**Background**

A rental firm hires out warehouse trucks by the month. Its customers want a driverless pallet stacker: an autonomous forklift that takes pallets from the floor and puts them on the first rack levels. The trucks move between halls, are bumped and scraped, and are looked after by travelling fitters.

**Goals**

- Carry 1,400 kg at a load centre of 600 mm.
- Raise the fork tops to 3,000 mm above the floor.
- Travel at 1.5 m/s empty, and lift the rated load at 110 mm/s.
- Work a 10-hour day, recharging without a person.
- Find its way without wires or tracks in the floor.
- Let a fitter change the battery on site in 45 minutes with hand tools and a trolley.
- Cost no more than €27,000 to build, at 150 trucks a year.

**Constraints**

- Pallets are 800 x 1,200 mm to EN 13698-1, entered from the short side. Each of the two openings is 100 mm high and 227 mm wide, beside a middle block of 145 mm. No board crosses them at the floor.
- At most 1,900 mm long over the forks and 950 mm wide. With the forks down, at most 2,300 mm high, for hall doors.
- At most 950 kg with battery, for the firm's tail lifts.
- Floors are indoor concrete, with hollows up to 2 mm under a wheel.
- Safety to ISO 3691-4. Forks to ISO 2330, which asks for three times the rated load. Stability to ISO 22915: a 6% sideways slope with the rated load at full height.
- The maker is a steel fabricator that assembles industrial trucks. No single tool may cost more than €10,000, and two fitters build each truck.

---

**What the loads ask**

The rated load weighs 13.7 kN. At 600 mm it puts 8.2 kN m into the fork heels. The sideways slope at full height is the hardest case, so it governs the stance and the frame's stiffness.

**Standing under the pallet**

1. *Two support legs lie under the forks.* A counterbalanced truck would have to balance 1,400 kg at least 700 mm ahead of its front axle. At 950 kg, its own centre of gravity would have to lie 1.03 m behind that axle, but the length limit leaves about 750 mm behind the forks. Legs outside the pallet would be steadier. With legs 92 mm wide they already need 800 + 184 = 984 mm, which is over the width limit. With legs under the forks, the load's centre lies 96 mm behind the tandem axis of the load rollers.

2. *The legs are solid S355 bar.* A lowered fork has its top at 90 mm and the underside of its top plate at 82. The leg fills the space from 18 to 78.3 mm, which leaves 3.7 mm. It is 127 mm wide at the root and 92 at the neck. One pallet puts about 6.3 kN on each leg's rollers: 6.3 kN x 814 mm / 77,000 mm³ = 67 MPa at the root. A hollow leg would sag more, and sag uses up stability.

3. *The base beam is a thick box.* A leaning load twists it between the legs, so its wall is 12.7 mm. The beam ends outside the legs have 9.5 mm.

4. *Each fork is a channel that drops over its leg.* It is pressed from 7.94 mm S355, 180 wide and 73 deep, with doublers inside the flanges. Each heel takes 4.1 kN m on about 38,000 mm³, or 108 MPa. Three times that is 324 MPa, under the yield of 355. The forks measure 570 mm over both, inside the pallet's 599. Windows in their tops clear the load rollers.

**Three metres of lift through a hall door**

5. *The mast has two stages.* A single stage would stand well over 3 m high. Three stages would add rollers, play and cost, and the door doesn't need them. Two stages close to 2,075 mm over the caps.

6. *One central cylinder lifts, with two chains at 2:1.* No driver has to see through the mast, so a pair of side cylinders would only add cost. The ram lifts twice the load and carriage, plus the inner mast: about 31.5 kN, or 33 with friction. On a 50 mm bore that is 17 MPa, and relief is at 20. From the anchor plate to the ram head is 1,637 mm at full lift. Over that length the 40 mm rod buckles at π²EI/L² = 97 kN.

7. *Chains and rollers have reserve.* Each chain carries 7.5 kN of its 44. The carriage rollers stand 290 mm apart, and each takes 13.7 kN x 736 / 290 / 2 = 17.4 kN, against a static rating of 72.

8. *The pump is small.* It gives 6.5 l/min, so the ram rises at 55 mm/s and the forks at 110. That takes 33 kN x 0.055 m/s = 1.8 kW in the oil, or about 2.1 kW at the shaft with a pump efficiency of 85%. From a 2.2 kW motor that is a thin margin. A check valve holds the load, and a hose-burst valve guards the line.

**One wheel that drives and steers**

9. *A single steered wheel stands in the middle.* Two differential wheels would need a second traction motor, gearbox and controller; this one needs only a 400 W steering servo with its gearbox and driver. The motor stands upright on the steering axis. Lying beside the wheel, its 228 mm length would sweep into the bulkhead, 135 mm from that axis.

10. *Traction.* The motor gives 4.8 N m. Through 24:1, less losses, that is 105 N m, or 0.9 kN at the 115 mm wheel radius. Rolling 2,250 kg at 2% resistance takes 0.44 kN. At 3,000 rpm the truck does 1.5 m/s. Once the tread has worn by the 4.5 mm that the shims make up for, that would fall to 1.45 m/s, so the motor is ordered for up to 3,200 rpm. With each shim that comes out, the fitter enters the wheel's new diameter, and the traction controller turns the motor faster, at 3,110 rpm in the end. Empty, that takes about 0.8 N m. The 10 N m brake holds 240 N m at the wheel, within the gearbox's 300.

11. *Steering.* Turning on the spot under 5.4 kN, at a friction of 0.8 and a mean radius of about 25 mm, needs about 110 N m. A 1.27 N m servo through 40:1 and 82/18 teeth gives 200 after losses. A crossed roller bearing carries the drive.

12. *The castors are sprung and the drive is rigid.* If the castors were rigid too, a hollow could unload the drive wheel. Each castor spring has 96 N/mm, so a 2 mm hollow takes 2 x 96 x 2 = 0.38 kN from the wheel's estimated 4.2 kN. After 2.5 mm of rise the strut is solid and props a leaning load. Five shims over each castor set that rise, and come out as the drive tread wears.

**Seeing, stopping and charging**

13. *A lidar under the lamp head navigates.* Two corner scanners and a safety edge guard the housing end. Stops act through two channels. No safety scanner looks toward the forks, so the truck creeps at 0.3 m/s that way. Even so it can crush someone against a rack, so a safety scanner must cover the way ahead of the forks. Where it can see past a lowered pallet has to be worked out.

14. *The battery holds 24 V and 180 Ah.* Its 4.3 kWh allows 430 W on average over 10 hours. Contacts on the near side recharge it at 100 A during waits.

15. *Moving leads are guided.* The carriage's cord runs over a pulley on the inner mast, and a sprung tensioner gives as the chains stretch. Clips keep the sensor leads off the running gear, and a steel conduit protects each fork-tip lead. The pressure hose runs from the pack down through the deck to the cylinder's foot.

**Skin for rented trucks**

16. *Steel takes the knocks low down, and a plastic cover wraps the housing above.* The plinth is 7.94 mm plate, tied to the mast's shoes. The white cover is vacuum formed ABS. An injection mould for a piece 1.1 m high would cost many times the tool limit.

**Making it at 150 a year**

- Frame, mast, carriage: sawn sections and laser-cut plate, welded. Bends and tapped holes replace castings and most loose nuts.
- Pins, stubs, wheels, drive seat: turned. Bearing seats are bored, and the steering gears hobbed.
- Sheet covers: laser cut, then rolled or bent, so they keep single curves.
- Front cover, head tray, mast caps: vacuum formed, so they need draft and rounded corners.
- Scanner brows: printed.
- Bought: motors, gearboxes, cylinder, power pack, battery, castors, bearings, chains, sensors and controllers.

**Assembly and service**

1. Weld and paint the frame, inner mast and carriage.
2. Fit the bumper, load rollers, castor struts and electrical panel.
3. Lift the finished drive under the deck, then add the steering gear.
4. Stand the cylinder in the frame. Slide the carriage into the inner mast and lower both into the outer mast.
5. Screw on the cross tie, then connect and even the chains.
6. Fit the power pack, battery and controls, then deck, tower, lamp head and covers.

For a battery change, four screws free the front cover and four more the battery. It is unplugged, the control leads that hang in front of it are held aside, and it is drawn forward by two grips on to the trolley.

**Check against the brief**

The model below doesn't yet have the fork-side scanner of point 13 or the stronger fork joints. Both hold up release, and so do the load limits by height until they are worked out and tested.

- 1,400 kg at 600 mm: the forks, chains and rollers carry it by calculation. At full height I estimate about 980 kg, which the slope test below must confirm.
- Sideways slope of 6%: **not met on my fullest estimate**. As a rigid body the truck stands 237 / 2,826 = 8.4%. With bending, twist and roller play I estimate about 4%, and 6% only up to about 980 kg. The safety controller therefore limits the lift by fork height and by the load read from the oil pressure, to about 980 kg at the top. The limits lower down have to be worked out, and a tilt table must confirm them all before release. This is the price of legs under the forks. Does the buyer accept it, or a truck wider than 950 mm with its legs outside the pallet?
- Fork height: met. The limit switch stops the fork tops at about 3,050 mm.
- Travel speed: met by calculation, at 1.5 m/s empty, with a new drive tread and with a worn one.
- Lift speed of 110 mm/s: to be tested, given the pump motor's margin; if it falls short, a stronger pump motor must go in.
- 10-hour day with unaided charging: not shown yet. The average draw over a day's picks has to be added up against the 430 W of point 14 plus the charge taken in waits, and then tested.
- No wires or tracks: met in layout; navigation is to be proved in a hall.
- Battery change in 45 minutes: to be tested.
- Pallet openings: met, with forks 90 mm high under 100, 570 over both within 599, and 210 between them for the block of 145.
- Size: met, 1,718 long, 854 wide and 2,075 high with the forks down, against 1,900, 950 and 2,300.
- Mass: met by my sum of the pieces, at about 850 kg against 950; to be weighed.
- Hollows of 2 mm: met under the drive wheel and the castors, with 2.5 mm of strut rise and 3 mm of drop, as long as a shim comes out before tread wear has used up 0.5 mm of that rise. The load rollers rock in pairs; to be tested with a raised load.
- ISO 2330: **not met yet**. The fork's heel section holds by calculation, at 324 MPa. Its welded joints to the carriage have little or no reserve at three times the load. These joints must be made stronger, by an amount still to be worked out and at some cost in mass, and then this is to be load tested.
- ISO 3691-4: **not met** without the fork-side scanner, and to be tested once that is fitted. Creeping forks first costs time on every pick.
- €27,000: not costed; the bought parts need quotes and the work its hours before release. The single drive, single cylinder, stock sections and formed cover serve it.
- Tool limit: not costed; the cover's forming tool is the largest, so its price must be asked first.
- Two fitters: the drive, mast and tower are built as groups aside; build time is to be tested.

design.py (build123d, millimetres) builds the pieces and their assembly, and ends with product, the parts list, where each made piece names the folder of its shop programs. Its other words: bodies: what moves as one, the first standing still; joins: how the copies of a body hold; joints: a tree, each at 0 in the pose drawn; stops: copies that meet at the end of a range; couples: gears, screws, belts and cables; rolls: how it runs on the floor; springs: their two ends; cables: drawn only; order: each copy with the way it comes from, and how far; show: about six seconds of the product at work; along: threaded on before the wire is fixed; carries: the load of its use; yearly: how many are made in a year; spec: the ratings, loads, sizes and flows of such a product; drives: what moves each axis; tools: tool points with their payload. Part 1 of 6:

FILE: design.py
"""Slim driverless pallet stacker: 1,400 kg, 3,000 mm of lift. +x points to the fork tips; x = 0 is the back of the inner mast."""

import functools
import math

from build123d import *


# Stock sheet and plate
T1, T2, T3, T5, T6, T8, T13, T16, T19 = 0.91, 1.9, 3.04, 4.76, 6.35, 7.94, 12.7, 15.88, 19.05
SIDES = (-1, 1)
PITCH = {3: 0.5, 4: 0.7, 5: 0.8, 6: 1, 8: 1.25, 10: 1.5, 12: 1.75, 16: 2}  # ISO metric coarse
TAP_DRILL = {3: 2.5, 4: 3.3, 5: 4.2, 6: 5, 8: 6.8, 10: 8.5, 12: 10.2, 16: 14}
CLEAR = {3: 3.4, 4: 4.5, 5: 5.5, 6: 6.6, 8: 9, 10: 11, 12: 13.5, 16: 17}
PANEL_HOLE, WASHER_T = 6.6, 1  # an M5 screw, with room to line up a cover; its large washer
CLINCH = {3: (4.22, 6.35, 1.5), 4: (5.41, 7.87, 2)}  # self-clinching nuts: shank, body, height
PILOT = 3.2  # for a 3.9 tapping screw in plastics

# Lift. Heights on the inner mast and the carriage are given with the forks down.
STROKE = 1500
RAM_OUT = 1110

RAIL_D, RAIL_W, RAIL_T = 127, 50.8, T16
RAIL_GAP, STAGGER = 4, 8  # between the stages, across and lengthwise
INNER_X, INNER_Y = -RAIL_D / 2, 290
OUTER_X, OUTER_Y = INNER_X - STAGGER, INNER_Y + RAIL_GAP + RAIL_W
MAST_FRONT = OUTER_X - RAIL_D / 2
OUTER_TOP, INNER_LOW, INNER_TOP = 1978, 85, 1986
MAST_ROLLER_Z, CARRIAGE_ROLLER_Z = (130, 435), (130, 420)
HEAD_PLATE_Y, HEAD_TIE_H = 320, 120
FOOT_TIE_Z, FOOT_TIE_NOTCH = (121, 166), (50, 20)
TIE_Z, TIE_SCREW_Y, TIE_SCREW_Z = (1560, 1735), 325, (1583, 1712)
ANCHOR_PLATE_Y, ANCHOR_PLATE_Z = 92, 1700
LIMIT_Y, LIMIT_GAP, LIMIT_EARLY = 110, 4, 18  # the foot tie slides past the upper limit switch, and trips it so far before the end of the stroke
LIMIT_REACH = T16 + STAGGER - LIMIT_GAP
CAP_Y, CAP_BASE, CAP_DOME, CAP_H, CAP_WALL, CAP_SCREW = 225, (140, 190), (126, 152), 70, 2.3, 86

# Guide rollers
ROLLER_D, ROLLER_BORE, ROLLER_B, ROLLER_EDGE = 94.6, 45, 28, 0.8  # sold in steps of 0.3 and picked to suit the channel; 720 MPa on the track at the rated load
ROLLER_SHIFT = (-0.3, 0.3)  # the lower and the upper roller, each toward the flange that the load presses it on
STUB_REACH = RAIL_GAP + RAIL_W - RAIL_T  # from its seat to the web that it faces
STUB_SPIGOT, STUB_COLLAR, STUB_COLLAR_H, STUB_L = 25, 56, 4, 37.6
STUB_SPIGOT_L = RAIL_T - 0.2  # fills its hole, which lies in the track of the carriage's side rollers
STUB_CLIP = STUB_COLLAR_H + ROLLER_B + 0.1
SOCKET_D, SOCKET_DEPTH, SIDE_PLAY, SIDE_BACK = 34, 30, 0.3, 1  # a side roller slides in each stub: 1 back and 2 out
ADJUSTER_L, JAM_SCREW_L = 12, 10  # a set screw through the stub sets its play from inside the mast, and a second one locks the first
PEG_D, PEG_L, PEG_OFF, PEG_HOLE = 4, 5, 11, 4.2  # keeps the side roller's axis level
SOCKET_FLOOR = STUB_L - SOCKET_DEPTH
SIDE_ROLLER_D, SIDE_ROLLER_W, SIDE_ROLLER_PIN = 24, 18, 10
SIDE_ROLLER_Z = STUB_REACH - SIDE_PLAY - SIDE_ROLLER_D / 2
CIRCLIPS = {16: (15.2, 1, 1.1, 2.2, 3.7), 20: (19, 1.2, 1.3, 2.6, 4), 30: (28.6, 1.5, 1.6, 3.5, 5), 45: (42.5, 1.75, 1.85, 4.7, 6.7)}  # DIN 471: groove, ring, groove width, back, lug

# Base beam and legs
CLEARANCE = 18
BEAM_W, BEAM_H, BEAM_T, BEAM_R, BEAM_X = 152.4, 60.325, 9.525, 12.7, -68
BASE_T, BASE_R, BASE_BEVEL = 12.7, 15.875, 11  # between the legs, where a leaning load twists it, the beam is thicker, and deeper by its top wall
WELD_BEVEL = 8  # 45 degrees all round where a beam end meets a leg: welded right through the wall and ground flush on top
SHOE_INSET = 7  # leaves room for a fillet weld round the mast's shoe on the end of the beam
BEAM_Z, BEAM_TOP, BEAM_FRONT, BEAM_BACK = CLEARANCE + BEAM_H / 2, CLEARANCE + BEAM_H, BEAM_X - BEAM_W / 2, BEAM_X + BEAM_W / 2
BASE_H, BASE_Z, BASE_TOP = BEAM_H + BASE_T, BEAM_Z + BASE_T / 2, BEAM_TOP + BASE_T
LEG_Y, LEG_END, LEG_TIP = 211, 715, 935  # the load rollers stand as far out as the lowered forks allow
LEG_BAR_W, LEG_NECK_W, LEG_TAPER_X = 127, 92, (150, 340)  # the inner side tapers from the root to the neck
LEG_W, LEG_LAP, LEG_CHEEK_TOP = LEG_NECK_W + 2 * T13, 115, 72  # over the roller cheeks, which lie against the sides of the neck
LEG_OUTSIDE = LEG_Y + LEG_NECK_W / 2
LEG_INSIDE = LEG_OUTSIDE - LEG_BAR_W
TANDEM_X, TANDEM_PITCH, TANDEM_TILT, ROCKER_H, ROCKER_PLAY = 822, 106, 8, 40, 0.5
LOAD_ROLLER_D, LOAD_ROLLER_W, CORE_D = 80, 70, 60
B6204, B6206, SEAT_TIGHT = (20, 47, 14), (30, 62, 16), 0.025  # bore, outside, width; seats N7
TANDEM_HEAD_D, TANDEM_HEAD_H, TANDEM_PLAY, LEG_TIE_W = 25, 2, 0.5, 26
AXLE_L = LEG_NECK_W - 2 * ROCKER_PLAY
AXLE_SPACER_L = (AXLE_L - LOAD_ROLLER_W) / 2 - T8

# Cylinder, ram head and chains
RAM_X, BARREL_D, BORE_D, RAM_D = -60, 60, 50, 40
FOOT_D, FOOT_H, FOOT_SCREW_Z = 100, 17, 9
BARREL_LOW, BARREL_TOP, PORT_Z = BASE_TOP, 1790, 121
PISTON_LOW, PISTON_H = 135, 50
BORE_TOP, VENT_BOSS_D, VENT_BOSS_H, VENT_BORE = PISTON_LOW + PISTON_H + STROKE, 18, 10, 4  # the space over the piston breathes at its very top
STEADY_D, RETAINER_SCREW = BARREL_D + 0.6, 50
RAM_HEAD_W, RAM_HEAD_H, RAM_SPIGOT, RAM_SOCKET, RAM_HEAD_SCREW = 69.85, 130, 30, 32, 20
RAM_TOP, CROSS_PIN_Z = INNER_TOP - RAM_HEAD_H, INNER_TOP - 62  # the head plate, 6 above the wheels, keeps the chains on them
SPACER_L, CHAIN_WHEEL_TREAD, CHAIN_WHEEL_RIM, CHAIN_WHEEL_GROOVE = 5, 88, 112, 25
CHAIN_WHEEL_W = 2 * B6206[2] + SPACER_L
CHAIN_Y, CHAIN_R, CHAIN_H = RAM_HEAD_W / 2 + SPACER_L + CHAIN_WHEEL_W / 2, 50, 12
ANCHOR_D, ANCHOR_HEAD, ANCHOR_STUD, ANCHOR_SLOT, ANCHOR_SLOT_DEPTH, ANCHOR_SLOT_Y, ANCHOR_PIN = 28, 33, 72, 6.5, 14, 5.3, 5.08
ANCHOR_BORE, ANCHOR_CLIP, ANCHOR_EDGE = 5.2, ANCHOR_D + 0.3, 0.5
ANCHOR_EYE = ANCHOR_HEAD - 6  # the plates of the next link end 6.67 from the pin
NUT_H, LOCKNUT_H = 14.8, 8
ANCHOR_RISE = 26.5  # thread left above the plate with new chains of 155 pitches, to even them and take up their wear
SPLIT_PIN_D, SPLIT_PIN_END = 4, 6  # behind the nut, so far from the end of the stud
PULLEY_Y, PULLEY_Z, PULLEY_RIM, PULLEY_TREAD, PULLEY_W = -122, 1845, 184, 162, 24.5  # it passes 20 behind the lamp head
CORD_D, PULLEY_HUB, PULLEY_RECESS, PULLEY_WEB, PULLEY_GROOVE = 10, 50, 138, 10, 14
PULLEY_R, HANGER_Y = (PULLEY_TREAD + CORD_D) / 2, PULLEY_Y + 12.5
PULLEY_NOTCH = 83  # from the pulley's axis up to the head tie, which keeps the cord in its groove

# Tensioner of the carriage's cord
GUIDE_W, GUIDE_Z, TENSIONER_TRAVEL = 25.4, (1680, 1730), 20
TENSIONER_D, TENSIONER_BORE, TENSIONER_NECK, TENSIONER_HEAD, TENSIONER_HEAD_H = 16, 12, 19, 25, 22
GLAND_D, GLAND_PITCH, GLAND_THREAD = 20, 1.5, 12
CORD_SPRING = (2, 24, 10, 110, 70)  # wire, outside, active coils, free and fitted length: 60 N
TENSIONER_Z = GUIDE_Z[0] - CORD_SPRING[4] - TENSIONER_HEAD_H
TENSIONER_CLIP = GUIDE_Z[1] + TENSIONER_TRAVEL - TENSIONER_Z
CORD_X, CORD_DECK_Y = MAST_FRONT - T16 - GUIDE_W / 2, 20
PULLEY_X = CORD_X + PULLEY_R

# Carriage and forks
CARRIAGE_X, CARRIAGE_D, CARRIAGE_Y, POST_W, POST_T = 20, 101.6, 380, 50.8, 3.175
FORK_Y, FORK_TOP, FORK_W, FORK_H, FORK_L, FORK_R = 195, 90, 180, 73, 1150, 18
FACE_X = CARRIAGE_X + CARRIAGE_D
HEEL_X = FACE_X + T5
FORK_TIP = HEEL_X + FORK_L
FORK_TAPER, FORK_NOSE, FORK_NOSE_H, FORK_TIP_W = 330, 150, 52, 84
NOSE_ROOT, SKID_H = FORK_TIP - FORK_NOSE, FORK_NOSE_H - T8
DOUBLER_END, DOUBLER_H, DOUBLER_TAPER, ROLLER_WINDOW = 588, 47, 88, (54, LOAD_ROLLER_W + 8 + 2 * (LEG_Y - FORK_Y), 8)  # the doublers end short of the roller cheeks
CROSS_BEAM_Z, CROSS_BEAM_Y = (FORK_TOP, 370), CARRIAGE_Y - POST_W
HEEL_LOW, POST_LOW, POST_TOP, BACKREST_TOP = 25, 55, 658, 820
HORN_W, HORN_TIP, HORN_Z, HORN_COPE_R = 12, 5, (55, 128), 10  # of a heel plate, behind the heel beam
FACE_Y, FACE_LOW, FACE_NOTCH_PLAY = CROSS_BEAM_Y - 8, FORK_TOP + 15, 0.5
CHEEK_Y, CHEEK_TOP = INNER_Y - RAIL_T - STUB_REACH, 455  # at full lift the upper rollers stay 18 under the head plate
LUG_Z, LUG_Y = FORK_TOP + CARRIAGE_D, 110
SENSOR_Z, JUNCTION_Y, TIP_SENSOR_X, FORK_SINK = 285, PULLEY_Y, FORK_TIP - 32, 9.2
PALLET_SWITCH_Y, PALLET_SWITCH_Z, SWITCH_HOLE_D = 150, 122, 25  # faces the deck of a pallet to EN 13698-1, on the floor and on the forks
CONDUIT_D, CONDUIT_WALL, CONDUIT_R, CONDUIT_A, CONDUIT_TAIL = 9.525, 1.2, 30, 35, 25  # takes a tip sensor's lead along the fork
CONDUIT_X, CONDUIT_SEAT_A = (CARRIAGE_X + 4, TIP_SENSOR_X - 32), 30  # it lies so far up the inner bend of the fork, clear of the leg

# Housing outline, in plan and from the side
NOSE_X, BACK_X, HALF_W = -420, -120, 401
CROWN_R, CROWN_A, CORNER_R, SIDE_A = 1150, 13, 150, 7
RIDGE_X, RIDGE_Z, RIDGE_R, SLOPE_A, DRAFT_A, SHOULDER_R = -235, 1410, 120, 27, 3, 30
COVER_LOW, COVER_WALL, TRIM_T = 310, 3.6, 3
NOTCH = [(BACK_X + 30, 1255), (-285, 1160), (-285, 478), (-245, 440), (-245, 362), (-178, 352), (-155, 380), (BACK_X + 30, 380)]
NOTCH_R = 14
WINDOW_X, WINDOW_Z, WINDOW = -232, 1280, (120, 62, 14)
PROJECTOR_Z, PROJECTOR_A = 1302, 35  # lays its line 1.8 m out from the side
OPENING, TRIM_OUT, TRIM_IN = (-372, 333, 110), (-384, 345, 110), (-362, 285, 95)  # front, half width, corner
FLANK_SCREW_X, SKIRT_SCREW_Z, PANEL_SCREW_Z, COVER_SCREW_Z = -170, (160, 270), (430, 800, 1150), (335, 1325)
PANEL_Z, PANEL_END_A = (358, 1242), 116
CHARGE_X, CHARGE_Z, CHARGE, CHARGE_BAR_Y, CHARGE_STUD_X = -200, 528, (140, 76, 16), 25, -32
CHARGE_BOSS, CHARGE_STUD_END, LUG_T, LUG_REACH, LUG_L = 8, 30, 2.5, 20, 22  # behind the panel
KEY_X, KEY_Z, SOCKET_X, SOCKET_Z = -223, 662, -42, 800
COLUMN_Y, COLUMN_BACK, COLUMN_Z, COLUMN_BOLT_Z, BOSS_D = 400, -15, (114, 1407), (237, 1042, 1074, 1333), 25.4

# Skirt, plinth and scanners
LEDGE_Z, PLINTH_LOW, PLINTH_X, PLINTH_R, SKIRT_TOP = 118, 52, -420, 100, 357
PLINTH_Y, PLINTH_TIE_X, PLINTH_TIE_Z = COLUMN_Y + T5, (-128, -48), (56, 110)
BUMPER_Z, BUMPER_H, BUMPER_T = 74, 50, 22
SCANNER_A, SCANNER_OUT, SCANNER_D, SCANNER_H, SCANNER_SCREW = 132, 160, 90, 82, 25
BROW_Z, BROW_R, BROW_OUT, BROW_LIP, BROW_H, BROW_SCREW_A = 206, 100, 100, 8, 42, 12

# Frame inside the housing
WALL_X, WALL_Z, WALL_FLANGE_X = MAST_FRONT - T5, (86, 1375), -195
DECK_Z, DECK_Y = 341, 370
DECK_TOP = DECK_Z + T16
RIB_Y, RIB_X, SHELF_X, BATTERY_Z, SHELF_Z = 315, -335, -350, 860, 1175
CASTOR_X, CASTOR_Y = -250, 306  # as far out as the plinth allows: the wheels swing 10 clear of it
LID_FLANGE_Z, LID_SCREW_Y, LID_SCREW_Z = 1290, 230, 1305
BRACKET_Y, BRACKET_Z, TOWER_SCREW_Y, TOWER_SCREW_Z = 100, (1237, 1330), 72, (1252, 1312)

# Clips that keep the sensor leads off the running gear
LEAD_D, CLIP_W, CLIP_T, CLIP_SCREW = 5, 10, 1.2, 10.5
CLIP_RISE = LEAD_D / 2 + CLIP_T
STAY_Y, STAY_W, STAY_LOW, STAY_CLIP_Z, STAY_LEAD = 270, (70, 44), 165, (295, 180), 5
DECK_CLIP_X, DECK_CLIP_Y, ANGLE_LEAD_X, ANGLE_CLIP_Y = -275, 367, -188, 286
WALL_CLIP_Z, HEEL_CLIP_Z = 200, 150

# Steered drive
DRIVE_X, WHEEL_D, WHEEL_W, RIM_D = -275, 230, 75, 170
AXLE_Z, HUB_Y, WEB_T, HUB_PILOT, STUD_CIRCLE = WHEEL_D / 2, 22, 12, 50, 80
GEARBOX_Z, GEARBOX_D, GEARBOX_SPIGOT, LAYSHAFT_Y, SPUR_RATIO, HYPOID_RATIO, PLANETARY_RATIO = (236, 272), 205, 100, 71.4, 2.4, 10, 40
MODULE, RING_TEETH, PINION_TEETH, BACKLASH, GEAR_W = 3, 82, 18, 0.2, 27
RING_FLOOR, PINION_HUB_D, PINION_H, PINION_WASHER_D, SHAFT_D, KEY_W, KEY_L = 24, 40, 40, 28, 20, 6, 25
KEYWAY_R = SHAFT_D / 2 + 2.8
SLEW_D, SLEW_OD, SLEW_B, SLEW_PITCH, SLEW_ROLLER, SLEW_N, SLEW_PCI, SLEW_PCO, SLEW_SINK = 90, 210, 25, 147.5, 10, 12, 112, 187, 8.6
SLEW_Z = GEARBOX_Z[1] + RING_FLOOR
SEAT_Z = SLEW_Z + SLEW_B
SEAT_D, SEAT_BOSS, SEAT_BORE, SEAT_TOP, SEAT_CIRCLE, SEAT_SINK, SEAT_THREAD, MOTOR_CIRCLE = 244, 180, 70, 362, 216, 9, 17, 160
MOTOR_D, MOTOR_FLANGE, MOTOR_TOP = 135, 12, 590
STEER_A, STEER_OUT, STEER_NECK, STEER_CIRCLE, STEER_RANGE = 57 * 360 / RING_TEETH, MODULE * (RING_TEETH + PINION_TEETH) / 2, 50, 84, 90
STEER_X, STEER_Y = DRIVE_X + STEER_OUT * math.cos(math.radians(STEER_A)), STEER_OUT * math.sin(math.radians(STEER_A))
ANGLE_A, ANGLE_ENCODER, ANGLE_PINION_Z, ANGLE_SHAFT = 25 * 360 / RING_TEETH, (62, 42, 38), (278, 293), 10  # reads the ring itself
CASTOR_D, CASTOR_W, CASTOR_H, CASTOR_OFF, CASTOR_HUB, CASTOR_AXLE, CASTOR_TRACK = 100, 40, 140, 20, 43, 15, 45  # a short trail: swung inward, they still stand wide
CASTOR_PL, CASTOR_PW, CASTOR_HX, CASTOR_HY, CASTOR_T, CASTOR_RACE, CASTOR_RH, KING_PIN = 100, 85, 80, 60, 7, 64, 16, 20
BRAKE_OD, BRAKE_L, BRAKE_PCD, BRAKE_FLANGE, BRAKE_DISC, BRAKE_PLATE, BRAKE_HUB = 128, 57.4, 112, 9, 9, 7, 34
STOP_PLATE_X, STOP_PLATE_Y, STOP_LUG_R = DRIVE_X + 24, 129, 137

# Sprung castor struts. Each spring bears 1.1 kN, so that the drive wheel keeps 4.2 kN empty and 5.4 kN laden, and 0.5 kN less in a hollow of 2.5.
STRUT_DROP, STRUT_RISE = 3, 2.5  # the rise covers that hollow; then the strut is solid, and props a raised load that leans
SHIMS = 5  # over each castor: they set the rise, and come out one by one as the drive's tread wears
CASTOR_FOOT_Z = CASTOR_H + SHIMS * T1
STEM_D, STEM_COLLAR, STEM_SPIGOT, STRUT_WASHER_D, STRUT_HOLE_D = 30, 40, 20, 42, 44
SLEEVE_D, SLEEVE_BORE, SLEEVE_L, BUSH_D, BUSH_L = 50.8, 31.75, 130, 34, 30
STRUT_FLANGE, STRUT_HOLES = (112, 88), (92, 60)  # the screws stand either side of the rib
STRUT_LOW, STRUT_TOP = CASTOR_FOOT_Z + T13, DECK_Z - T13
CASTOR_SPRING = (12, 85, 5.5, 182.5, STRUT_TOP - STRUT_LOW)  # wire, outside, active coils, free and fitted length: 96 N/mm; it clears the sleeve's weld

# Power pack, battery and controls
PACK_Y, PACK_Z, PACK_BLOCK, PACK_SCREW = 215, 605, (114, 130, 70), 45
PUMP_MOTOR_D, PUMP_MOTOR_H, PUMP_MOTOR_FLANGE, PUMP_MOTOR_SCREWS, PUMP_PILOT = 114, 195, 8, (94, 110), (80, 4)
TANK, TANK_WALL = (215, 176, 170), 5  # its floor is 13 over the screws of the castor's strut
NECK_D, NECK_H, NECK_WALL, NECK_SEAL, NECK_BEAD, BAND_W = 100, 22, 4, 15, 7, 18  # O-ring and bead: so far under the block
HOSE_X, HOSE_Y, HOSE_D = -185, 114, 14
BATTERY, BATTERY_X, BATTERY_FOOT, BATTERY_GRIP = (195, 500, 275), -245, (120, 550), (100, 110, 42)  # grips: off centre, width, height
BOARD_Y, BOARD_W, BOARD_Z = -195, 220, (385, 824)  # the electrical panel
CONTROLLER, STEER_DRIVE, CONTACTOR, FUSE = (150, 110, 50), (110, 75, 35), (55, 60, 70), (90, 32, 40)
KEY_FUSE, KEY_FUSE_Y, KEY_FUSE_Z = (44, 26, 20), -282, 1090  # beside the battery's sockets
COMPUTER, SAFETY, CONVERTER, ROUTER, SOUNDER = (170, 100, 48), (100, 90, 70), (100, 55, 35), (90, 55, 30), (60, 60, 40)
JUNCTION, CAMERA, ENCODER, LEG_SCANNER, PROJECTOR = (110, 90, 60), (90, 30, 28), (80, 60, 70), (60, 56, 16), (46, 46, 14)
LEG_SCANNER_TOP = FORK_TOP - 3.5  # between the load rollers and the lowered carriage
EAR, EAR_T = 7, 3  # the screw ears of these units
PANEL_UNITS = [(CONTROLLER, BOARD_Y, 765), (CONTROLLER, BOARD_Y, 640), (STEER_DRIVE, BOARD_Y, 530), (CONTACTOR, -255, 435), (FUSE, -148, 435)]
MONITOR = (100, 70, 40)
WALL_UNITS = [(FUSE, 20, 830), (CONTACTOR, 20, 765), (MONITOR, 20, 694)]  # on the bulkhead, above the traction motor
SHELF_UNITS = [(COMPUTER, -292, 0), (SAFETY, -280, -245), (CONVERTER, -180, -110), (ROUTER, -180, 110), (SOUNDER, -182, -250)]
PCB, PCB_X, PCB_Y, PCB_HOLES, PCB_T, PCB_LIFT = (110, 80), -265, 235, (100, 70), 1.6, 6
PCB_ROW, PCB_SUPPLY, PCB_CAN, PCB_OUTPUTS = 33, (-35, -1), (-35, 1), [(38, 1), (22, 1), (6, 1), (-10, 1), (22, -1), (38, -1)]  # its plugs: along, side
ENCODER_X, ENCODER_Y, ENCODER_PLUG_Z, WIRE_X, CORD_PLUG = -57, -98, 104, -23, -30
STOP_BOX, STOP_BOX_Y, STOP_Z, STOP_LEAD_Y = 63.5, (300, 372), 1648, 178
HOSE_HOLE_D, LEAD_HOLE_D, DECK_HOLE_D, BEAM_HOLE_D, HEAD_HOLE_D = 26, 14, 20, 16, 32  # each takes a grommet
STOP_X = MAST_FRONT - T16 - STOP_BOX / 2

# Tower and lamp head
TOWER_Y, TOWER_X, TOWER_SEAM_X, FASCIA_X, FASCIA_R, COLLAR_Z = 186, -205, -255, -315, 21, 1697
FASCIA_SCREW_X, FASCIA_SCREW_Z = -235, (1450, 1660)
SCREEN, SCREEN_Z, SCREEN_SCREWS = (138, 90), 1555, (156, 106)
STATUS_BAR, STATUS_Z, STATUS_SCREWS = (132, 14), 1660, 148
BUTTON_Y, BUTTON_Z = (-60, 0, 60), 1432
AERIAL_X, AERIAL_Y, DECK_HOLE_X = -185, 220, -180
PLINTH_PLATE, PLINTH_PLATE_T, PLINTH_PLATE_X = (300, 250, 42), 19, -334  # back, front, depth
HEAD_X, HEAD, HEAD_R, HEAD_Z, TRAY_H, HEAD_TOP = -300, (220, 500), 50, 1752, 33, 1902
TRAY_WALL, TRAY_A, TRAY_R = 2.7, 20, 15
HEAD_SCREW_X, HEAD_SCREW_Y, PILLAR_Y, PILLAR_FLATS = (-285, -235), 130, 205, 12.7
LENS_X, LENS_Y, LENS_Z, LENS_LAP, LENS_T = -245, 130, (1802, 1870), 10, 3
LAMP_PCB, LAMP_X, LAMP_Y, LAMP_HOLES, LAMP_PLUG_X = (60, 90), -345, 160, (0, 80), 22
LIDAR_X, LIDAR_Y, LIDAR_D, LIDAR_H, LIDAR_SCREW = -356, 45, 56, 62, 18
FLOOR_Z = HEAD_Z + TRAY_WALL + T5

UP, DOWN = (Align.CENTER, Align.CENTER, Align.MIN), (Align.CENTER, Align.CENTER, Align.MAX)


def sin(a):
    return math.sin(math.radians(a))


def cos(a):
    return math.cos(math.radians(a))


def tan(a):
    return math.tan(math.radians(a))


def at(point, z=(0, 0, 1), x=None):
    """A place at the point, with its z (and x) along these ways."""
    return Plane(origin=point, z_dir=z, x_dir=x).location


def across(x, y=0, z=0):
    """For a plate drawn in (y, z): it lies from x toward the forks."""
    return at((x, y, z), (1, 0, 0), (0, 1, 0))


def along(y, x=0, z=0):
    """For a plate drawn in (x, z): it lies from y toward the near side."""
    return at((x, y, z), (0, -1, 0), (1, 0, 0))


def circle(d, count, start=0, z=0):
    return [Pos(d / 2 * cos(start + k * 360 / count), d / 2 * sin(start + k * 360 / count), z) for k in range(count)]


def grid(dx, dy, z=0):
    return [Pos(x, y, z) for x in sorted({-dx / 2, dx / 2}) for y in sorted({-dy / 2, dy / 2})]


def span(x0, x1, y0, y1, mode=Mode.ADD):
    """A rectangle between its limits, in the open sketch."""
    with Locations(((x0 + x1) / 2, (y0 + y1) / 2)):
        Rectangle(abs(x1 - x0), abs(y1 - y0), mode=mode)


def block(x0, x1, y0, y1, z0, z1, mode=Mode.ADD):
    """A box between its limits, on the open part."""
    with Locations(((x0 + x1) / 2, (y0 + y1) / 2, (z0 + z1) / 2)):
        Box(abs(x1 - x0), abs(y1 - y0), abs(z1 - z0), mode=mode)


def rod(d, z0, z1, place=Pos(), mode=Mode.ADD):
    """A round bar along the z of a place, on the open part."""
    with Locations(place * Pos(0, 0, (z0 + z1) / 2)):
        Cylinder(d / 2, abs(z1 - z0), mode=mode)


def drill(places, d, depth, above=0):
    """Holes down the z of each place, in the open part."""
    with Locations(*[p * Pos(0, 0, above) for p in places]):
        Cylinder(d / 2, depth + above, align=DOWN, mode=Mode.SUBTRACT)


def tap_blind(places, d, depth):
    """Blind threads, drilled three pitches deeper."""
    drill(places, d, depth, 1)
    drill(places, TAP_DRILL[d], depth + 3 * PITCH[d])


def shifted(path, by):
    """A line of corners, moved to its left."""
    points = [Vector(*p) for p in path]
    lefts = [Vector(a.Y - b.Y, b.X - a.X).normalized() for a, b in zip(points, points[1:])]
    moves = [lefts[0], *((a + b) / (1 + a.dot(b)) for a, b in zip(lefts, lefts[1:])), lefts[-1]]
    return [(p.X + by * m.X, p.Y + by * m.Y) for p, m in zip(points, moves)]


def rounded(corners, radii):
    """A face inside the corners, each with its radius."""
    with BuildSketch() as face:
        Polygon(*corners, align=None)
        for corner, r in zip(corners, radii):
            if r:
                fillet(face.vertices().sort_by_distance((*corner, 0))[0], r)
    return face.sketch if face.faces()[0].normal_at().Z > 0 else Sketch([-face.faces()[0]])


def strip(path, t, radii, inset=0):
    """The section of a bent sheet. It lies left of the path, which turns left at these outside radii."""
    outer, inner = shifted(path, inset), shifted(path, inset + t)
    return rounded(outer + inner[::-1], [0, *(r - inset for r in radii), 0, 0, *(r - inset - t for r in radii[::-1]), 0])


def turned(*profile):
    """Revolves a list of (radius, z) into the open part."""
    revolve(Plane.XZ * rounded(profile, []), Axis.Z)


def break_edges(part, size, *rings):
    """Chamfers the circles at these (diameter, z)."""
    found = [e for e in part.edges().filter_by(GeomType.CIRCLE) for d, z in rings if abs(2 * e.radius - d) < 0.01 and (e.arc_center - Vector(0, 0, z)).length < 0.01]
    chamfer(found, size)


def circlip_groove(d, z):
    """DIN 471, from z upward."""
    floor, _, width = CIRCLIPS[d][:3]
    revolve(Plane.XZ * Pos(floor / 2, z) * rounded([(0, 0), (3, 0), (3, width), (0, width)], []), Axis.Z, mode=Mode.SUBTRACT)


def box_section(w, h, wall, r):
    with BuildSketch() as section:
        RectangleRounded(w, h, r)
        RectangleRounded(w - 2 * wall, h - 2 * wall, r - wall, mode=Mode.SUBTRACT)
    return section.sketch


def rail_section():
    with BuildSketch() as section:
        span(-RAIL_D / 2, RAIL_D / 2, 0, RAIL_W)
        span(RAIL_T - RAIL_D / 2, RAIL_D / 2 - RAIL_T, RAIL_T, RAIL_W, Mode.SUBTRACT)
    return section.sketch


def side_y(x, inset=0):
    return HALF_W + (x - BACK_X) * tan(SIDE_A) - inset / cos(SIDE_A)


APEX_X = NOSE_X - CROWN_R * (1 / cos(CROWN_A) - 1)
KNEE_Y = side_y(APEX_X) / (1 - tan(CROWN_A) * tan(SIDE_A))
KNEE_X = APEX_X + KNEE_Y * tan(CROWN_A)
CORNER_OUT = CORNER_R / cos((90 - CROWN_A - SIDE_A) / 2)
CORNER_X, CORNER_Y = KNEE_X - CORNER_OUT * cos(SCANNER_A), KNEE_Y - CORNER_OUT * sin(SCANNER_A)  # centre of the far corner
PLAN_RADII = [CORNER_R, CROWN_R, CORNER_R]


def plan_path(back):
    return [(back, side_y(back)), (KNEE_X, KNEE_Y), (APEX_X, 0), (KNEE_X, -KNEE_Y), (back, -side_y(back))]


def plan(inset, back=0):
    """The housing seen from above."""
    return rounded(shifted(plan_path(back), inset), [0, *(r - inset for r in PLAN_RADII), 0])


def roof_path(back, front, inset):
    return shifted([(back, RIDGE_Z + (back - RIDGE_X) * tan(DRAFT_A)), (RIDGE_X, RIDGE_Z), (front, RIDGE_Z + (front - RIDGE_X) * tan(SLOPE_A))], inset)


def roof(inset, low):
    """The housing seen from the side."""
    top = roof_path(0, -500, inset)
    return rounded([*top, (top[2][0], low), (top[0][0], low)], [0, RIDGE_R - inset])


def on_roof(x, y, inset):
    """A place on the slope, or on the level behind the ridge, with z outward."""
    a = SLOPE_A if x < RIDGE_X else DRAFT_A
    return at((x, y, RIDGE_Z + (x - RIDGE_X) * tan(a) - inset / cos(a)), (-sin(a), 0, cos(a)), (cos(a), 0, sin(a)))


def flank(side, x, z, inset=0):
    """A place on the housing's side, with z outward and x toward the forks."""
    return at((x, side * side_y(x), z), (-sin(SIDE_A), side * cos(SIDE_A), 0), (cos(SIDE_A), side * sin(SIDE_A), 0)) * Pos(0, 0, -inset)


def corner(side, z=0):
    """A place on the axis of a front corner, with x toward its scanner."""
    return Pos(CORNER_X, side * CORNER_Y, z) * Rot(0, 0, side * SCANNER_A)


def nose(half, r):
    """An outline like the housing's front, with parallel sides and its tip at x = 0."""
    apex = -3 * half * (1 / cos(CROWN_A) - 1)
    knee = apex + half * tan(CROWN_A)
    return rounded([(500, half), (knee, half), (apex, 0), (knee, -half), (500, -half)], [0, r, 3 * half, r])


def ears(size, z=0):
    """The two screws of a boxed unit."""
    return grid(size[0] + 2 * EAR, 0, z)


def gear_section(teeth):
    """Involute teeth, 20 degrees, the first one on +x."""
    pitch = MODULE * teeth / 2
    base, root, tip = pitch * cos(20), pitch - 1.25 * MODULE, pitch + MODULE

    def half(r):
        a = math.degrees(math.acos(min(base / r, 1)))
        return math.degrees((math.pi * MODULE - 2 * BACKLASH) / 4 / pitch + tan(20) - tan(a)) + a - 20

    steps = [root + (tip - root) * k / 6 for k in range(7)]
    with BuildSketch() as section:
        with BuildLine():
            for k in range(teeth):
                spot = lambda r, a: (r * cos(k * 360 / teeth + a), r * sin(k * 360 / teeth + a))
                for way in SIDES:
                    Spline(*[spot(r, way * half(r)) for r in steps])
                ThreePointArc(spot(tip, -half(tip)), spot(tip, 0), spot(tip, half(tip)))
                ThreePointArc(spot(root, half(root)), spot(root, 180 / teeth), spot(root, 360 / teeth - half(root)))
        make_face()
    return section.sketch


# Places that two or more pieces share
DRIVE = Pos(DRIVE_X, 0, 0)
STEERING = Pos(STEER_X, STEER_Y, 0) * Rot(0, 0, STEER_A)
PINION = STEERING * Rot(0, 0, 180 + 180 / PINION_TEETH)  # a gap faces the ring
ANGLE_GEAR = DRIVE * Rot(0, 0, ANGLE_A) * Pos(STEER_OUT, 0)
ANGLE_PLACE = ANGLE_GEAR * at((0, 0, DECK_Z), (0, 0, -1), (0, 1, 0))
ENCODER_PLACE = Pos(ENCODER_X, ENCODER_Y, BASE_TOP)
SEAT_SCREWS = circle(SEAT_CIRCLE, 6, STEER_A + 30)
CASTORS = [Pos(CASTOR_X, s * CASTOR_Y, 0) * Rot(0, 0, 180) for s in SIDES]
STRUT_SCREWS = [place * p for place in CASTORS for p in grid(*STRUT_HOLES)]
PANEL_PLACES = [at((WALL_X - T6, y, z), (-1, 0, 0), (0, -1, 0)) for _, y, z in PANEL_UNITS]
WALL_PLACES = [at((WALL_X, y, z), (-1, 0, 0), (0, -1, 0)) for _, y, z in WALL_UNITS]
KEY_FUSE_PLACE = at((WALL_X, KEY_FUSE_Y, KEY_FUSE_Z), (-1, 0, 0), (0, 0, 1))
PANEL_SCREWS = [(BOARD_Y + s * 85, z) for s in SIDES for z in (482, 703)]
SHELF_PLACES = [Pos(x, y, SHELF_Z) * Rot(0, 0, 90) for _, x, y in SHELF_UNITS]
PCB_PLACE = Pos(PCB_X, PCB_Y, SHELF_Z) * Rot(0, 0, 90)
BUMPER_SCREWS = [at((PLINTH_X, s * 220, BUMPER_Z), (1, 0, 0)) for s in SIDES] + [at((x, s * PLINTH_Y, BUMPER_Z), (0, -s, 0)) for s in SIDES for x in (-280, -160)]
BROW_SCREWS = [Rot(0, 0, s * BROW_SCREW_A) * at((CORNER_R - COVER_WALL, 0, BROW_Z + 10), (-1, 0, 0)) for s in SIDES]
HEAD_SCREWS = [Pos(x, s * HEAD_SCREW_Y) for x in HEAD_SCREW_X for s in SIDES]
SENSOR_SCREWS = [Pos(LIDAR_X, s * LIDAR_Y) * p for s in SIDES for p in grid(0, 2 * LIDAR_SCREW)]
PILLARS = [Pos(HEAD_X, s * PILLAR_Y) for s in SIDES]
LAMPS = [Pos(LAMP_X, s * LAMP_Y) for s in SIDES]
SCANNERS = [corner(s, LEDGE_Z) * Pos(SCANNER_OUT, 0) for s in SIDES]
STAY_LEAD_X, BUMPER_LEAD_Y = SCANNERS[0].position.X, STAY_LEAD - STAY_Y
CONDUIT_Y = FORK_W / 2 - T8 - FORK_R + (FORK_R - CONDUIT_D / 2) * cos(CONDUIT_SEAT_A)  # from the middle of the fork's top
CONDUIT_Z = (FORK_R - CONDUIT_D / 2) * sin(CONDUIT_SEAT_A) - T8 - FORK_R
STAY_CLIPS = [at((STAY_LEAD_X + CLIP_RISE, s * STAY_Y + k * STAY_LEAD, z), (-1, 0, 0), (0, k, 0)) for s, k in ((-1, -1), (-1, 1), (1, 1)) for z in STAY_CLIP_Z]
WALL_CLIPS = [at((WALL_X, y, WALL_CLIP_Z), (-1, 0, 0), (0, s, 0)) for s, y in zip(SIDES, (-HOSE_Y, ENCODER_Y))]
DECK_CLIPS = [at((DECK_CLIP_X, s * DECK_CLIP_Y, DECK_Z), (0, 0, -1), (0, -s, 0)) for s in SIDES] + [at((ANGLE_LEAD_X, ANGLE_CLIP_Y, DECK_Z), (0, 0, -1), (1, 0, 0))]
HEEL_CLIPS = [at((CARRIAGE_X, s * (FORK_Y - CONDUIT_Y), HEEL_CLIP_Z), (-1, 0, 0), (0, -s, 0)) for s in SIDES]
LIMIT_SWITCH = at((MAST_FRONT - T16, LIMIT_Y, FOOT_TIE_Z[1] + STROKE - LIMIT_EARLY), (-1, 0, 0))
SPLIT_PIN = along(-8, 0, SPLIT_PIN_END - ANCHOR_STUD)
HOSE_HOLE, BUMPER_HOLE = across(MAST_FRONT, HOSE_Y, PORT_Z), across(PLINTH_X + T8, BUMPER_LEAD_Y, BUMPER_Z)
LEAD_HOLES = [across(MAST_FRONT, -360, SOCKET_Z), across(MAST_FRONT, ENCODER_Y, ENCODER_PLUG_Z)]  # pendant, height encoder
PLATE_HOLES = [Pos(x, y, DECK_TOP) for x, y in ((HOSE_X, HOSE_Y), (HOSE_X, -HOSE_Y), (STAY_LEAD_X, -STAY_Y))]
HEAD_CABLE, SENSOR_CABLES = Pos(-262, 0), [Pos(LIDAR_X, s * LIDAR_Y) for s in SIDES]


# Frame: one weldment


def make_base_beam():  # between the legs: its floor and sides are welded right through, its top wall with a full fillet on the leg
    scanner = at((BEAM_W / 2, BASE_Z - BEAM_Z, LEG_INSIDE), (1, 0, 0), (0, 0, 1))
    with BuildPart() as beam:
        with BuildSketch(Pos(0, -BASE_R)):  # the bevel runs out through the top
            RectangleRounded(BEAM_W, BASE_H + 2 * BASE_R, BASE_R)
        extrude(amount=2 * LEG_INSIDE)
        chamfer(beam.faces().filter_by(Axis.Z).edges(), BASE_BEVEL)
        extrude(box_section(BEAM_W, BASE_H, BASE_T, BASE_R), 2 * LEG_INSIDE, mode=Mode.INTERSECT)
        drill([scanner * p for p in ears(LEG_SCANNER)], 5, BASE_T)
        drill([at((ENCODER_X - BEAM_X, -BASE_H / 2, LEG_INSIDE + ENCODER_Y), (0, -1, 0), (1, 0, 0)) * p for p in ears(ENCODER)], 5, BASE_T)
        drill([scanner], BEAM_HOLE_D, BEAM_W)  # lead of the leg scanner
    return beam.part


def make_beam_end():  # from a leg out to the mast's rail; the mast's moment twists it and its weld with 46 MPa
    with BuildPart() as beam:
        extrude(box_section(BEAM_W, BEAM_H, BEAM_T, BEAM_R), OUTER_Y - LEG_OUTSIDE)
        chamfer(beam.faces().sort_by(Axis.Z)[0].outer_wire().edges(), WELD_BEVEL)
    return beam.part


def leg_waste():
    """The cut that leaves the taper and the neck, across the bar and along it; it runs out past the bar."""
    inside, neck, clear = -LEG_BAR_W / 2, LEG_BAR_W / 2 - LEG_NECK_W, 2
    root, waist, end = (x - BEAM_FRONT for x in (*LEG_TAPER_X, LEG_END + clear))
    return [(inside - clear, root - clear * (waist - root) / (neck - inside)), (neck, waist), (neck, end), (inside - clear, end)]


def make_leg():  # solid, and runs on under the mast between the beams; widest where it bends most, and turned over for the other side
    with BuildPart() as leg:
        Box(LEG_BAR_W, BEAM_H, LEG_END - BEAM_FRONT, align=UP)
        extrude(Plane.XZ * rounded(leg_waste(), []), BEAM_H / 2, both=True, mode=Mode.SUBTRACT)
    return leg.part


def make_roller_cheek():  # laps the leg, with a fillet weld all round the lap and up the leg's end: 62 MPa in the plate
    tail, ramp, top = LEG_END - LEG_LAP, LEG_TIP - 40, LEG_CHEEK_TOP
    with BuildPart() as cheek:
        extrude(rounded([(tail, CLEARANCE + 7), (LEG_END - 40, CLEARANCE + 7), (LEG_END - 10, CLEARANCE), (LEG_TIP, CLEARANCE), (LEG_TIP, 52), (ramp, top), (tail, top)], [20, 30, 30, 8, 8, 30, 20]), T13)
        drill([Pos(TANDEM_X, LOAD_ROLLER_D / 2, T13)], B6204[0], T13)
        drill([at((TANDEM_X, top, T13 / 2), (0, 1, 0))], 6, top - LOAD_ROLLER_D / 2)
    return cheek.part


def make_leg_tie():  # one is the nose of the leg, the other stops the tandem
    with BuildPart() as bar:
        with BuildSketch():
            Rectangle(LEG_NECK_W, LEG_TIE_W)
        extrude(amount=T13)
    return bar.part


def make_outer_rail(side):
    with BuildPart() as rail:
        extrude(rail_section(), OUTER_TOP - BEAM_TOP)
        drill([at((side * RAIL_D / 2, OUTER_Y - TIE_SCREW_Y, z - BEAM_TOP), (side, 0, 0)) for z in TIE_SCREW_Z], 12, RAIL_T)
    return rail.part


def make_near_outer_rail():
    return make_outer_rail(-1)


def make_far_outer_rail():
    return make_outer_rail(1)


def make_mast_shoe():  # closes the beam's end and ties the rail to it
    front, back, top = MAST_FRONT + 2, COLUMN_BACK - T3 - 3, COLUMN_BOLT_Z[0] - 30
    toe, heel, low, high = BEAM_FRONT + SHOE_INSET, BEAM_BACK - SHOE_INSET, CLEARANCE + SHOE_INSET, BEAM_TOP - SHOE_INSET
    foot = [(front, BEAM_TOP), (toe, high), (toe, low), (heel, low), (heel, high), (back, PLINTH_TIE_Z[1])]
    with BuildPart() as shoe:
        extrude(rounded([*foot, (back, top - 40), (OUTER_X, top), (front, top - 40)], [6, 6, 6, 6, 6, 20, 20, 20, 20]), T13)
    return shoe.part


def make_plinth_tie():  # leads a push on the bumper into the mast's shoe
    with BuildPart() as tie:
        with BuildSketch():
            Rectangle(PLINTH_Y - T8 - OUTER_Y - T13, PLINTH_TIE_Z[1] - PLINTH_TIE_Z[0])
        extrude(amount=T13)
    return tie.part


def make_cylinder_foot():  # a collar round the barrel, which stands on the base beam
    socket = BARREL_D + 0.2
    with BuildPart() as foot:
        turned((FOOT_D / 2, 0), (FOOT_D / 2, FOOT_H), (socket / 2, FOOT_H), (socket / 2, 0))
        break_edges(foot, 1, (FOOT_D, FOOT_H), (socket, FOOT_H), (FOOT_D, 0))
        drill([at((FOOT_D / 2, 0, FOOT_SCREW_Z), (1, 0, 0))], 8, FOOT_D / 2)
    return foot.part


def make_column_boss():
    length = COLUMN_Y - T3 - OUTER_Y
    with BuildPart() as boss:
        rod(BOSS_D, 0, length)
        tap_blind([Pos(0, 0, length)], 8, 20)
    return boss.part


def make_bulkhead():
    inset = COVER_WALL + T2
    tip, bend = (WALL_FLANGE_X, side_y(WALL_FLANGE_X, inset)), (MAST_FRONT, side_y(MAST_FRONT, inset))
    with BuildPart() as wall:
        extrude(Pos(0, 0, WALL_Z[0]) * strip([(tip[0], -tip[1]), (bend[0], -bend[1]), bend, tip], T5, [T5 + 6] * 2), WALL_Z[1] - WALL_Z[0])
        for s in SIDES:
            block(WALL_X, MAST_FRONT, s * LEG_INSIDE, s * LEG_OUTSIDE, BEAM_TOP, WALL_Z[0])  # a foot, which leads the pull of the mast's front into the leg
        with BuildSketch(across(WALL_X, 0, BEAM_TOP)):  # clears the base beam and its welds
            RectangleRounded(2 * (LEG_INSIDE + BASE_T), 2 * BASE_T, 12)
        extrude(amount=T5, mode=Mode.SUBTRACT)
        drill([HOSE_HOLE], HOSE_HOLE_D, T5)
        drill(LEAD_HOLES, LEAD_HOLE_D, T5)
        drill([place * p for (size, *_), place in zip(WALL_UNITS, WALL_PLACES) for p in ears(size)] + [KEY_FUSE_PLACE * p for p in ears(KEY_FUSE)], 5, T5)
        drill([p * Pos(CLIP_SCREW, 0) for p in WALL_CLIPS], 4, T5)
        drill([across(MAST_FRONT, y, z) for y, z in PANEL_SCREWS] + [across(MAST_FRONT, s * LID_SCREW_Y, LID_SCREW_Z) for s in SIDES], 5, T5)
        drill([flank(s, FLANK_SCREW_X, z, inset) for s in SIDES for z in SKIRT_SCREW_Z + PANEL_SCREW_Z + COVER_SCREW_Z], 5, T5)
    return wall.part


def make_drive_deck():
    with BuildPart() as deck:
        with BuildSketch():
            add(plan(COVER_WALL + T2 + 1.5))
            span(-500, WALL_X, -DECK_Y, DECK_Y, Mode.INTERSECT)
        extrude(amount=T16)
        top = Pos(0, 0, T16)
        drill([Pos(0, 0, -DECK_Z) * p for p in PLATE_HOLES], HOSE_HOLE_D, T16)  # hose and sensor leads
        drill([top * DRIVE], SEAT_BOSS, T16)
        drill([top * DRIVE * p for p in SEAT_SCREWS], CLEAR[10], T16)
        drill([top * STEERING], STEER_NECK, T16)
        drill([top * STEERING * p for p in circle(STEER_CIRCLE, 4)], 6, T16)
        drill([top * ANGLE_GEAR * Rot(0, 0, 90) * p for p in ears(ANGLE_ENCODER)], 5, T16)
        drill([top * place for place in CASTORS], STRUT_HOLE_D, T16)
        drill([top * p for p in STRUT_SCREWS], CLEAR[8], T16)
        tap_blind([Pos(0, 0, -DECK_Z) * p * Pos(CLIP_SCREW, 0) for p in DECK_CLIPS], 4, 8)
    return deck.part

def make_lead_stay():  # hangs under the deck, between the leads and the castor's spring
    (top, foot), low = STAY_W, STAY_LOW - DECK_Z
    with BuildPart() as stay:
        with BuildSketch():
            add(rounded([(-top / 2, 0), (-foot / 2, low), (foot / 2, low), (top / 2, 0)], [0, 8, 8]))
            RectangleRounded(HOSE_HOLE_D + 8, 20, 5, mode=Mode.SUBTRACT)  # clears the deck's grommet
        extrude(amount=T5)
        drill([Pos(s * (STAY_LEAD + CLIP_SCREW), z - DECK_Z, T5) for s in SIDES for z in STAY_CLIP_Z], 4, T5)
    return stay.part


def make_steering_stop():
    with BuildPart() as stop:
        extrude(rounded([(0, 0), (0, GEARBOX_Z[0] + 6 - DECK_Z), (25, GEARBOX_Z[0] + 6 - DECK_Z), (60, 0)], [0, 3, 8]), T13)
    return stop.part


def make_rib():
    with BuildPart() as rib:
        with BuildSketch():
            add(roof(COVER_WALL + TRIM_T + T2, DECK_TOP))
            span(RIB_X, WALL_X, DECK_TOP, 1500, Mode.INTERSECT)
            span(WALL_X - 8, 0, LID_FLANGE_Z - 5, 1500, Mode.SUBTRACT)  # room for the top deck's flange
            for z, h in ((610, 400), (1010, 220), (1215, 40)):
                with Locations(((RIB_X + WALL_X) / 2, z)):
                    RectangleRounded(125, h, 18, mode=Mode.SUBTRACT)
        extrude(amount=T5)
        drill([Pos(WINDOW_X, PROJECTOR_Z) * p for p in ears(PROJECTOR, T5)], 5, T5)
    return rib.part


def make_battery_shelf():  # welded on three sides
    with BuildPart() as shelf:
        with BuildSketch():
            span(SHELF_X, WALL_X, -RIB_Y, RIB_Y)
            fillet(vertices().group_by(Axis.X)[0], 10)
        extrude(amount=-T6)
        drill([Pos(BATTERY_X, 0) * p for p in grid(*BATTERY_FOOT)], 6, T6)
    return shelf.part


def make_control_shelf():
    with BuildPart() as shelf:
        extrude(Plane.XZ * strip([(WALL_X, 0), (SHELF_X, 0), (SHELF_X, -32)], T5, [2.25 * T5]), RIB_Y, both=True)
        drill([Pos(0, 0, -SHELF_Z) * place * p for (size, *_), place in zip(SHELF_UNITS, SHELF_PLACES) for p in ears(size)], 5, T5)
        drill([Pos(0, 0, -SHELF_Z) * PCB_PLACE * p for p in grid(*PCB_HOLES)], 3, T5)
    return shelf.part


def make_pump_pad():
    with BuildPart() as pad:
        with BuildSketch():
            RectangleRounded(PACK_BLOCK[1], PACK_BLOCK[2] - 10, 8)
        extrude(amount=T19)
        drill(grid(2 * PACK_SCREW, 0, T19), 10, T19)
    return pad.part


def make_tower_bracket():
    with BuildPart() as bracket:
        extrude(Pos(0, 0, BRACKET_Z[0]) * strip([(WALL_X, BRACKET_Y), (TOWER_X, BRACKET_Y), (TOWER_X, -BRACKET_Y), (WALL_X, -BRACKET_Y)], T6, [T6 + 9] * 2), BRACKET_Z[1] - BRACKET_Z[0])
        drill([across(TOWER_X + T6, s * TOWER_SCREW_Y, z) for s in SIDES for z in TOWER_SCREW_Z], 6, T6)
    return bracket.part


# Load rollers


def make_roller_core():
    seat, width = B6204[1] - SEAT_TIGHT, B6204[2]
    half = LOAD_ROLLER_W / 2
    with BuildPart() as core:
        turned((seat / 2, -half), (CORE_D / 2, -half), (CORE_D / 2, half), (seat / 2, half), (seat / 2, half - width), (20, half - width), (20, width - half), (seat / 2, width - half))
        break_edges(core, 0.8, *[(d, s * half) for d in (seat, CORE_D) for s in SIDES])
    return core.part


def make_roller_axle():  # the leg's cheeks shut it in
    d = B6204[0] - 0.02
    with BuildPart() as axle:
        rod(d, -AXLE_L / 2, AXLE_L / 2)
        break_edges(axle, 0.8, *[(d, s * AXLE_L / 2) for s in SIDES])
    return axle.part


def make_tandem_rocker():  # shares the load between two rollers as the leg bends
    with BuildPart() as rocker:
        with BuildSketch():
            SlotCenterToCenter(TANDEM_PITCH, ROCKER_H)
        extrude(amount=T8)
        drill([Pos(0, 0, T8), *grid(TANDEM_PITCH, 0, T8)], B6204[0], T8)
    return rocker.part


def make_tandem_pin():  # greased
    d, end = B6204[0] - 0.05, LEG_W + 5
    with BuildPart() as pin:
        rod(TANDEM_HEAD_D, -TANDEM_HEAD_H, 0)
        rod(d, 0, end)
        break_edges(pin, 0.8, (d, end), (TANDEM_HEAD_D, -TANDEM_HEAD_H))
        circlip_groove(20, LEG_W + TANDEM_PLAY)
    return pin.part


def spacer(bore, d, length):
    with BuildPart() as ring:
        rod(d, 0, length)
        drill([Pos(0, 0, length)], bore, length)
        break_edges(ring, 0.4, (d, 0), (d, length))
    return ring.part


def make_axle_spacer():
    return spacer(20.5, 27, AXLE_SPACER_L)




def castor_pad(t, hole, bore, size=(CASTOR_PL, CASTOR_PW), holes=(CASTOR_HX, CASTOR_HY)):
    with BuildPart() as pad:
        with BuildSketch():
            RectangleRounded(*size, 10)
        extrude(amount=t)
        drill(grid(*holes, t), hole, t)
        drill([Pos(0, 0, t)], bore, t)
    return pad.part


def make_castor_foot():
    return castor_pad(T13, 8, STEM_SPIGOT)


def make_castor_shim():
    return castor_pad(T1, CLEAR[8], STEM_SPIGOT)


def make_strut_flange():
    return castor_pad(T13, 8, STRUT_HOLE_D, STRUT_FLANGE, STRUT_HOLES)


def make_strut_sleeve():  # its ends are the two stops of the stem
    with BuildPart() as sleeve:
        rod(SLEEVE_D, -SLEEVE_L, 0)
        drill([Pos()], SLEEVE_BORE, SLEEVE_L)
        drill([Pos(), Pos(0, 0, BUSH_L - SLEEVE_L)], BUSH_D, BUSH_L)  # H7, for wrapped bushes to ISO 3547
        break_edges(sleeve, 0.6, (BUSH_D, 0), (BUSH_D, -SLEEVE_L))
    return sleeve.part


def make_castor_stem():
    d, spigot, top = STEM_D - 0.04, STEM_SPIGOT - 0.2, STRUT_TOP + STRUT_DROP - STRUT_LOW
    with BuildPart() as stem:
        rod(spigot, 3 - T13, 0)
        rod(STEM_COLLAR, 0, top - STRUT_DROP - SLEEVE_L - STRUT_RISE)
        rod(d, 0, top)
        break_edges(stem, 1, (spigot, 3 - T13), (d, top))
        tap_blind([Pos(0, 0, top)], 10, 28)
    return stem.part


def make_strut_washer():
    return make_ring(CLEAR[10], STRUT_WASHER_D, T5)


def coil(wire, d, coils, free, fitted):
    """The room that a coil spring takes."""
    return make_ring(d - 2 * wire, d, fitted)


def make_castor_spring():
    return coil(*CASTOR_SPRING)


# Steered drive


def make_drive_seat():
    low, flange, top = -8, DECK_Z - SEAT_Z, SEAT_TOP - SEAT_Z
    spigot, boss, land = SLEW_D - 0.04, SEAT_BOSS - 0.1, SLEW_PITCH - SLEW_ROLLER - 2
    with BuildPart() as seat:
        turned((SEAT_BORE / 2, low), (spigot / 2, low), (spigot / 2, 0), (land / 2, 0), (land / 2, 3), (SEAT_D / 2, 3), (SEAT_D / 2, flange), (boss / 2, flange), (boss / 2, top), (SEAT_BORE / 2, top))
        break_edges(seat, 0.8, (spigot, low), (boss, top), (SEAT_BORE, top), (SEAT_D, 3), (SEAT_D, flange))
        drill(circle(SLEW_PCI, SLEW_N, 0, top), CLEAR[8], top)
        drill(circle(SLEW_PCI, SLEW_N, 0, top), 14, SEAT_SINK)
        tap_blind(circle(MOTOR_CIRCLE, 4, 45, top), 8, SEAT_THREAD)
        drill([Pos(0, 0, flange) * p for p in SEAT_SCREWS], 10, flange - 3)
    return seat.part


def make_steering_ring():
    relief = SLEW_PITCH + SLEW_ROLLER + 2
    with BuildPart() as ring:
        extrude(gear_section(RING_TEETH), GEAR_W)
        drill([Pos(0, 0, GEAR_W)], SLEW_OD, GEAR_W - RING_FLOOR)  # register of the bearing's outer ring
        drill([Pos(0, 0, RING_FLOOR)], relief, 2)
        drill([Pos(0, 0, GEAR_W)], GEARBOX_SPIGOT, GEAR_W)
        break_edges(ring, 0.6, (SLEW_OD, GEAR_W), (GEARBOX_SPIGOT, 0))
        drill(circle(SLEW_PCO, SLEW_N, 0, RING_FLOOR), CLEAR[8], RING_FLOOR)
    return ring.part


def make_steering_pinion():
    with BuildPart() as pinion:
        extrude(gear_section(PINION_TEETH), GEAR_W)
        rod(PINION_HUB_D, GEAR_W, PINION_H)
        drill([Pos(0, 0, PINION_H)], SHAFT_D, PINION_H)
        break_edges(pinion, 0.6, (PINION_HUB_D, PINION_H), (SHAFT_D, PINION_H))
        block(0, KEYWAY_R, -KEY_W / 2, KEY_W / 2, 0, PINION_H, Mode.SUBTRACT)  # keyway, DIN 6885
    return pinion.part


def make_pinion_washer():  # clamps the pinion against its shaft's shoulder
    return make_ring(CLEAR[6], PINION_WASHER_D, T3)


def make_wheel_rim():
    half, inside = WHEEL_W / 2, RIM_D - 22
    with BuildPart() as rim:
        turned((inside / 2, -half), (RIM_D / 2, -half), (RIM_D / 2, half), (inside / 2, half), (inside / 2, HUB_Y), (HUB_PILOT / 2, HUB_Y), (HUB_PILOT / 2, HUB_Y - WEB_T), (inside / 2, HUB_Y - WEB_T))
        break_edges(rim, 1, *[(d, s * half) for d in (inside, RIM_D) for s in SIDES], (HUB_PILOT, HUB_Y))
        drill(circle(STUD_CIRCLE, 5, 0, HUB_Y), CLEAR[10], WEB_T)
    return rim.part


# Cross tie of the outer mast: a weldment, screwed on once the inner mast is in


def make_cross_tie():
    with BuildPart() as tie:
        with BuildSketch() as outline:
            span(-OUTER_Y, OUTER_Y, *TIE_Z)
            fillet(outline.vertices(), 8)
            with Locations((0, TIE_Z[0])):
                Trapezoid(600, 130, 50, mode=Mode.SUBTRACT)
        extrude(amount=T16)
        drill([Pos(s * TIE_SCREW_Y, z, T16) for s in SIDES for z in TIE_SCREW_Z], CLEAR[12], T16)
        drill([Pos(LIMIT_Y, LIMIT_SWITCH.position.Z, T16)], 12, T16)
    return tie.part


def make_anchor_plate():
    with BuildPart() as plate:
        with BuildSketch():
            add(rounded([(MAST_FRONT, -ANCHOR_PLATE_Y), (RAM_X + 15, -ANCHOR_PLATE_Y), (RAM_X + 15, ANCHOR_PLATE_Y), (MAST_FRONT, ANCHOR_PLATE_Y)], [0, 20, 20]))
            with Locations((RAM_X + 50, 0)):
                SlotCenterToCenter(100, STEADY_D, mode=Mode.SUBTRACT)  # steadies the barrel
        extrude(amount=T19)
        drill([Pos(RAM_X - CHAIN_R, s * CHAIN_Y, T19) for s in SIDES], CLEAR[16], T19)
        drill([Pos(RAM_X, 0) * p for p in grid(0, 2 * RETAINER_SCREW, T19)], 8, T19)
    return plate.part


def make_cylinder_retainer():  # closes the anchor plate's slot, so that the cylinder can't buckle
    half = [(-15, RETAINER_SCREW + 15), (24, RETAINER_SCREW + 15), (24, 33), (46, 33)]
    with BuildPart() as retainer:
        with BuildSketch():
            add(rounded([(x, -y) for x, y in half] + half[::-1], [8, 8, 5, 12, 12, 5, 8, 8]))
            with Locations((-50, 0)):
                SlotCenterToCenter(100, STEADY_D, mode=Mode.SUBTRACT)
        extrude(amount=T8)
        drill(grid(0, 2 * RETAINER_SCREW, T8), CLEAR[8], T8)
    return retainer.part
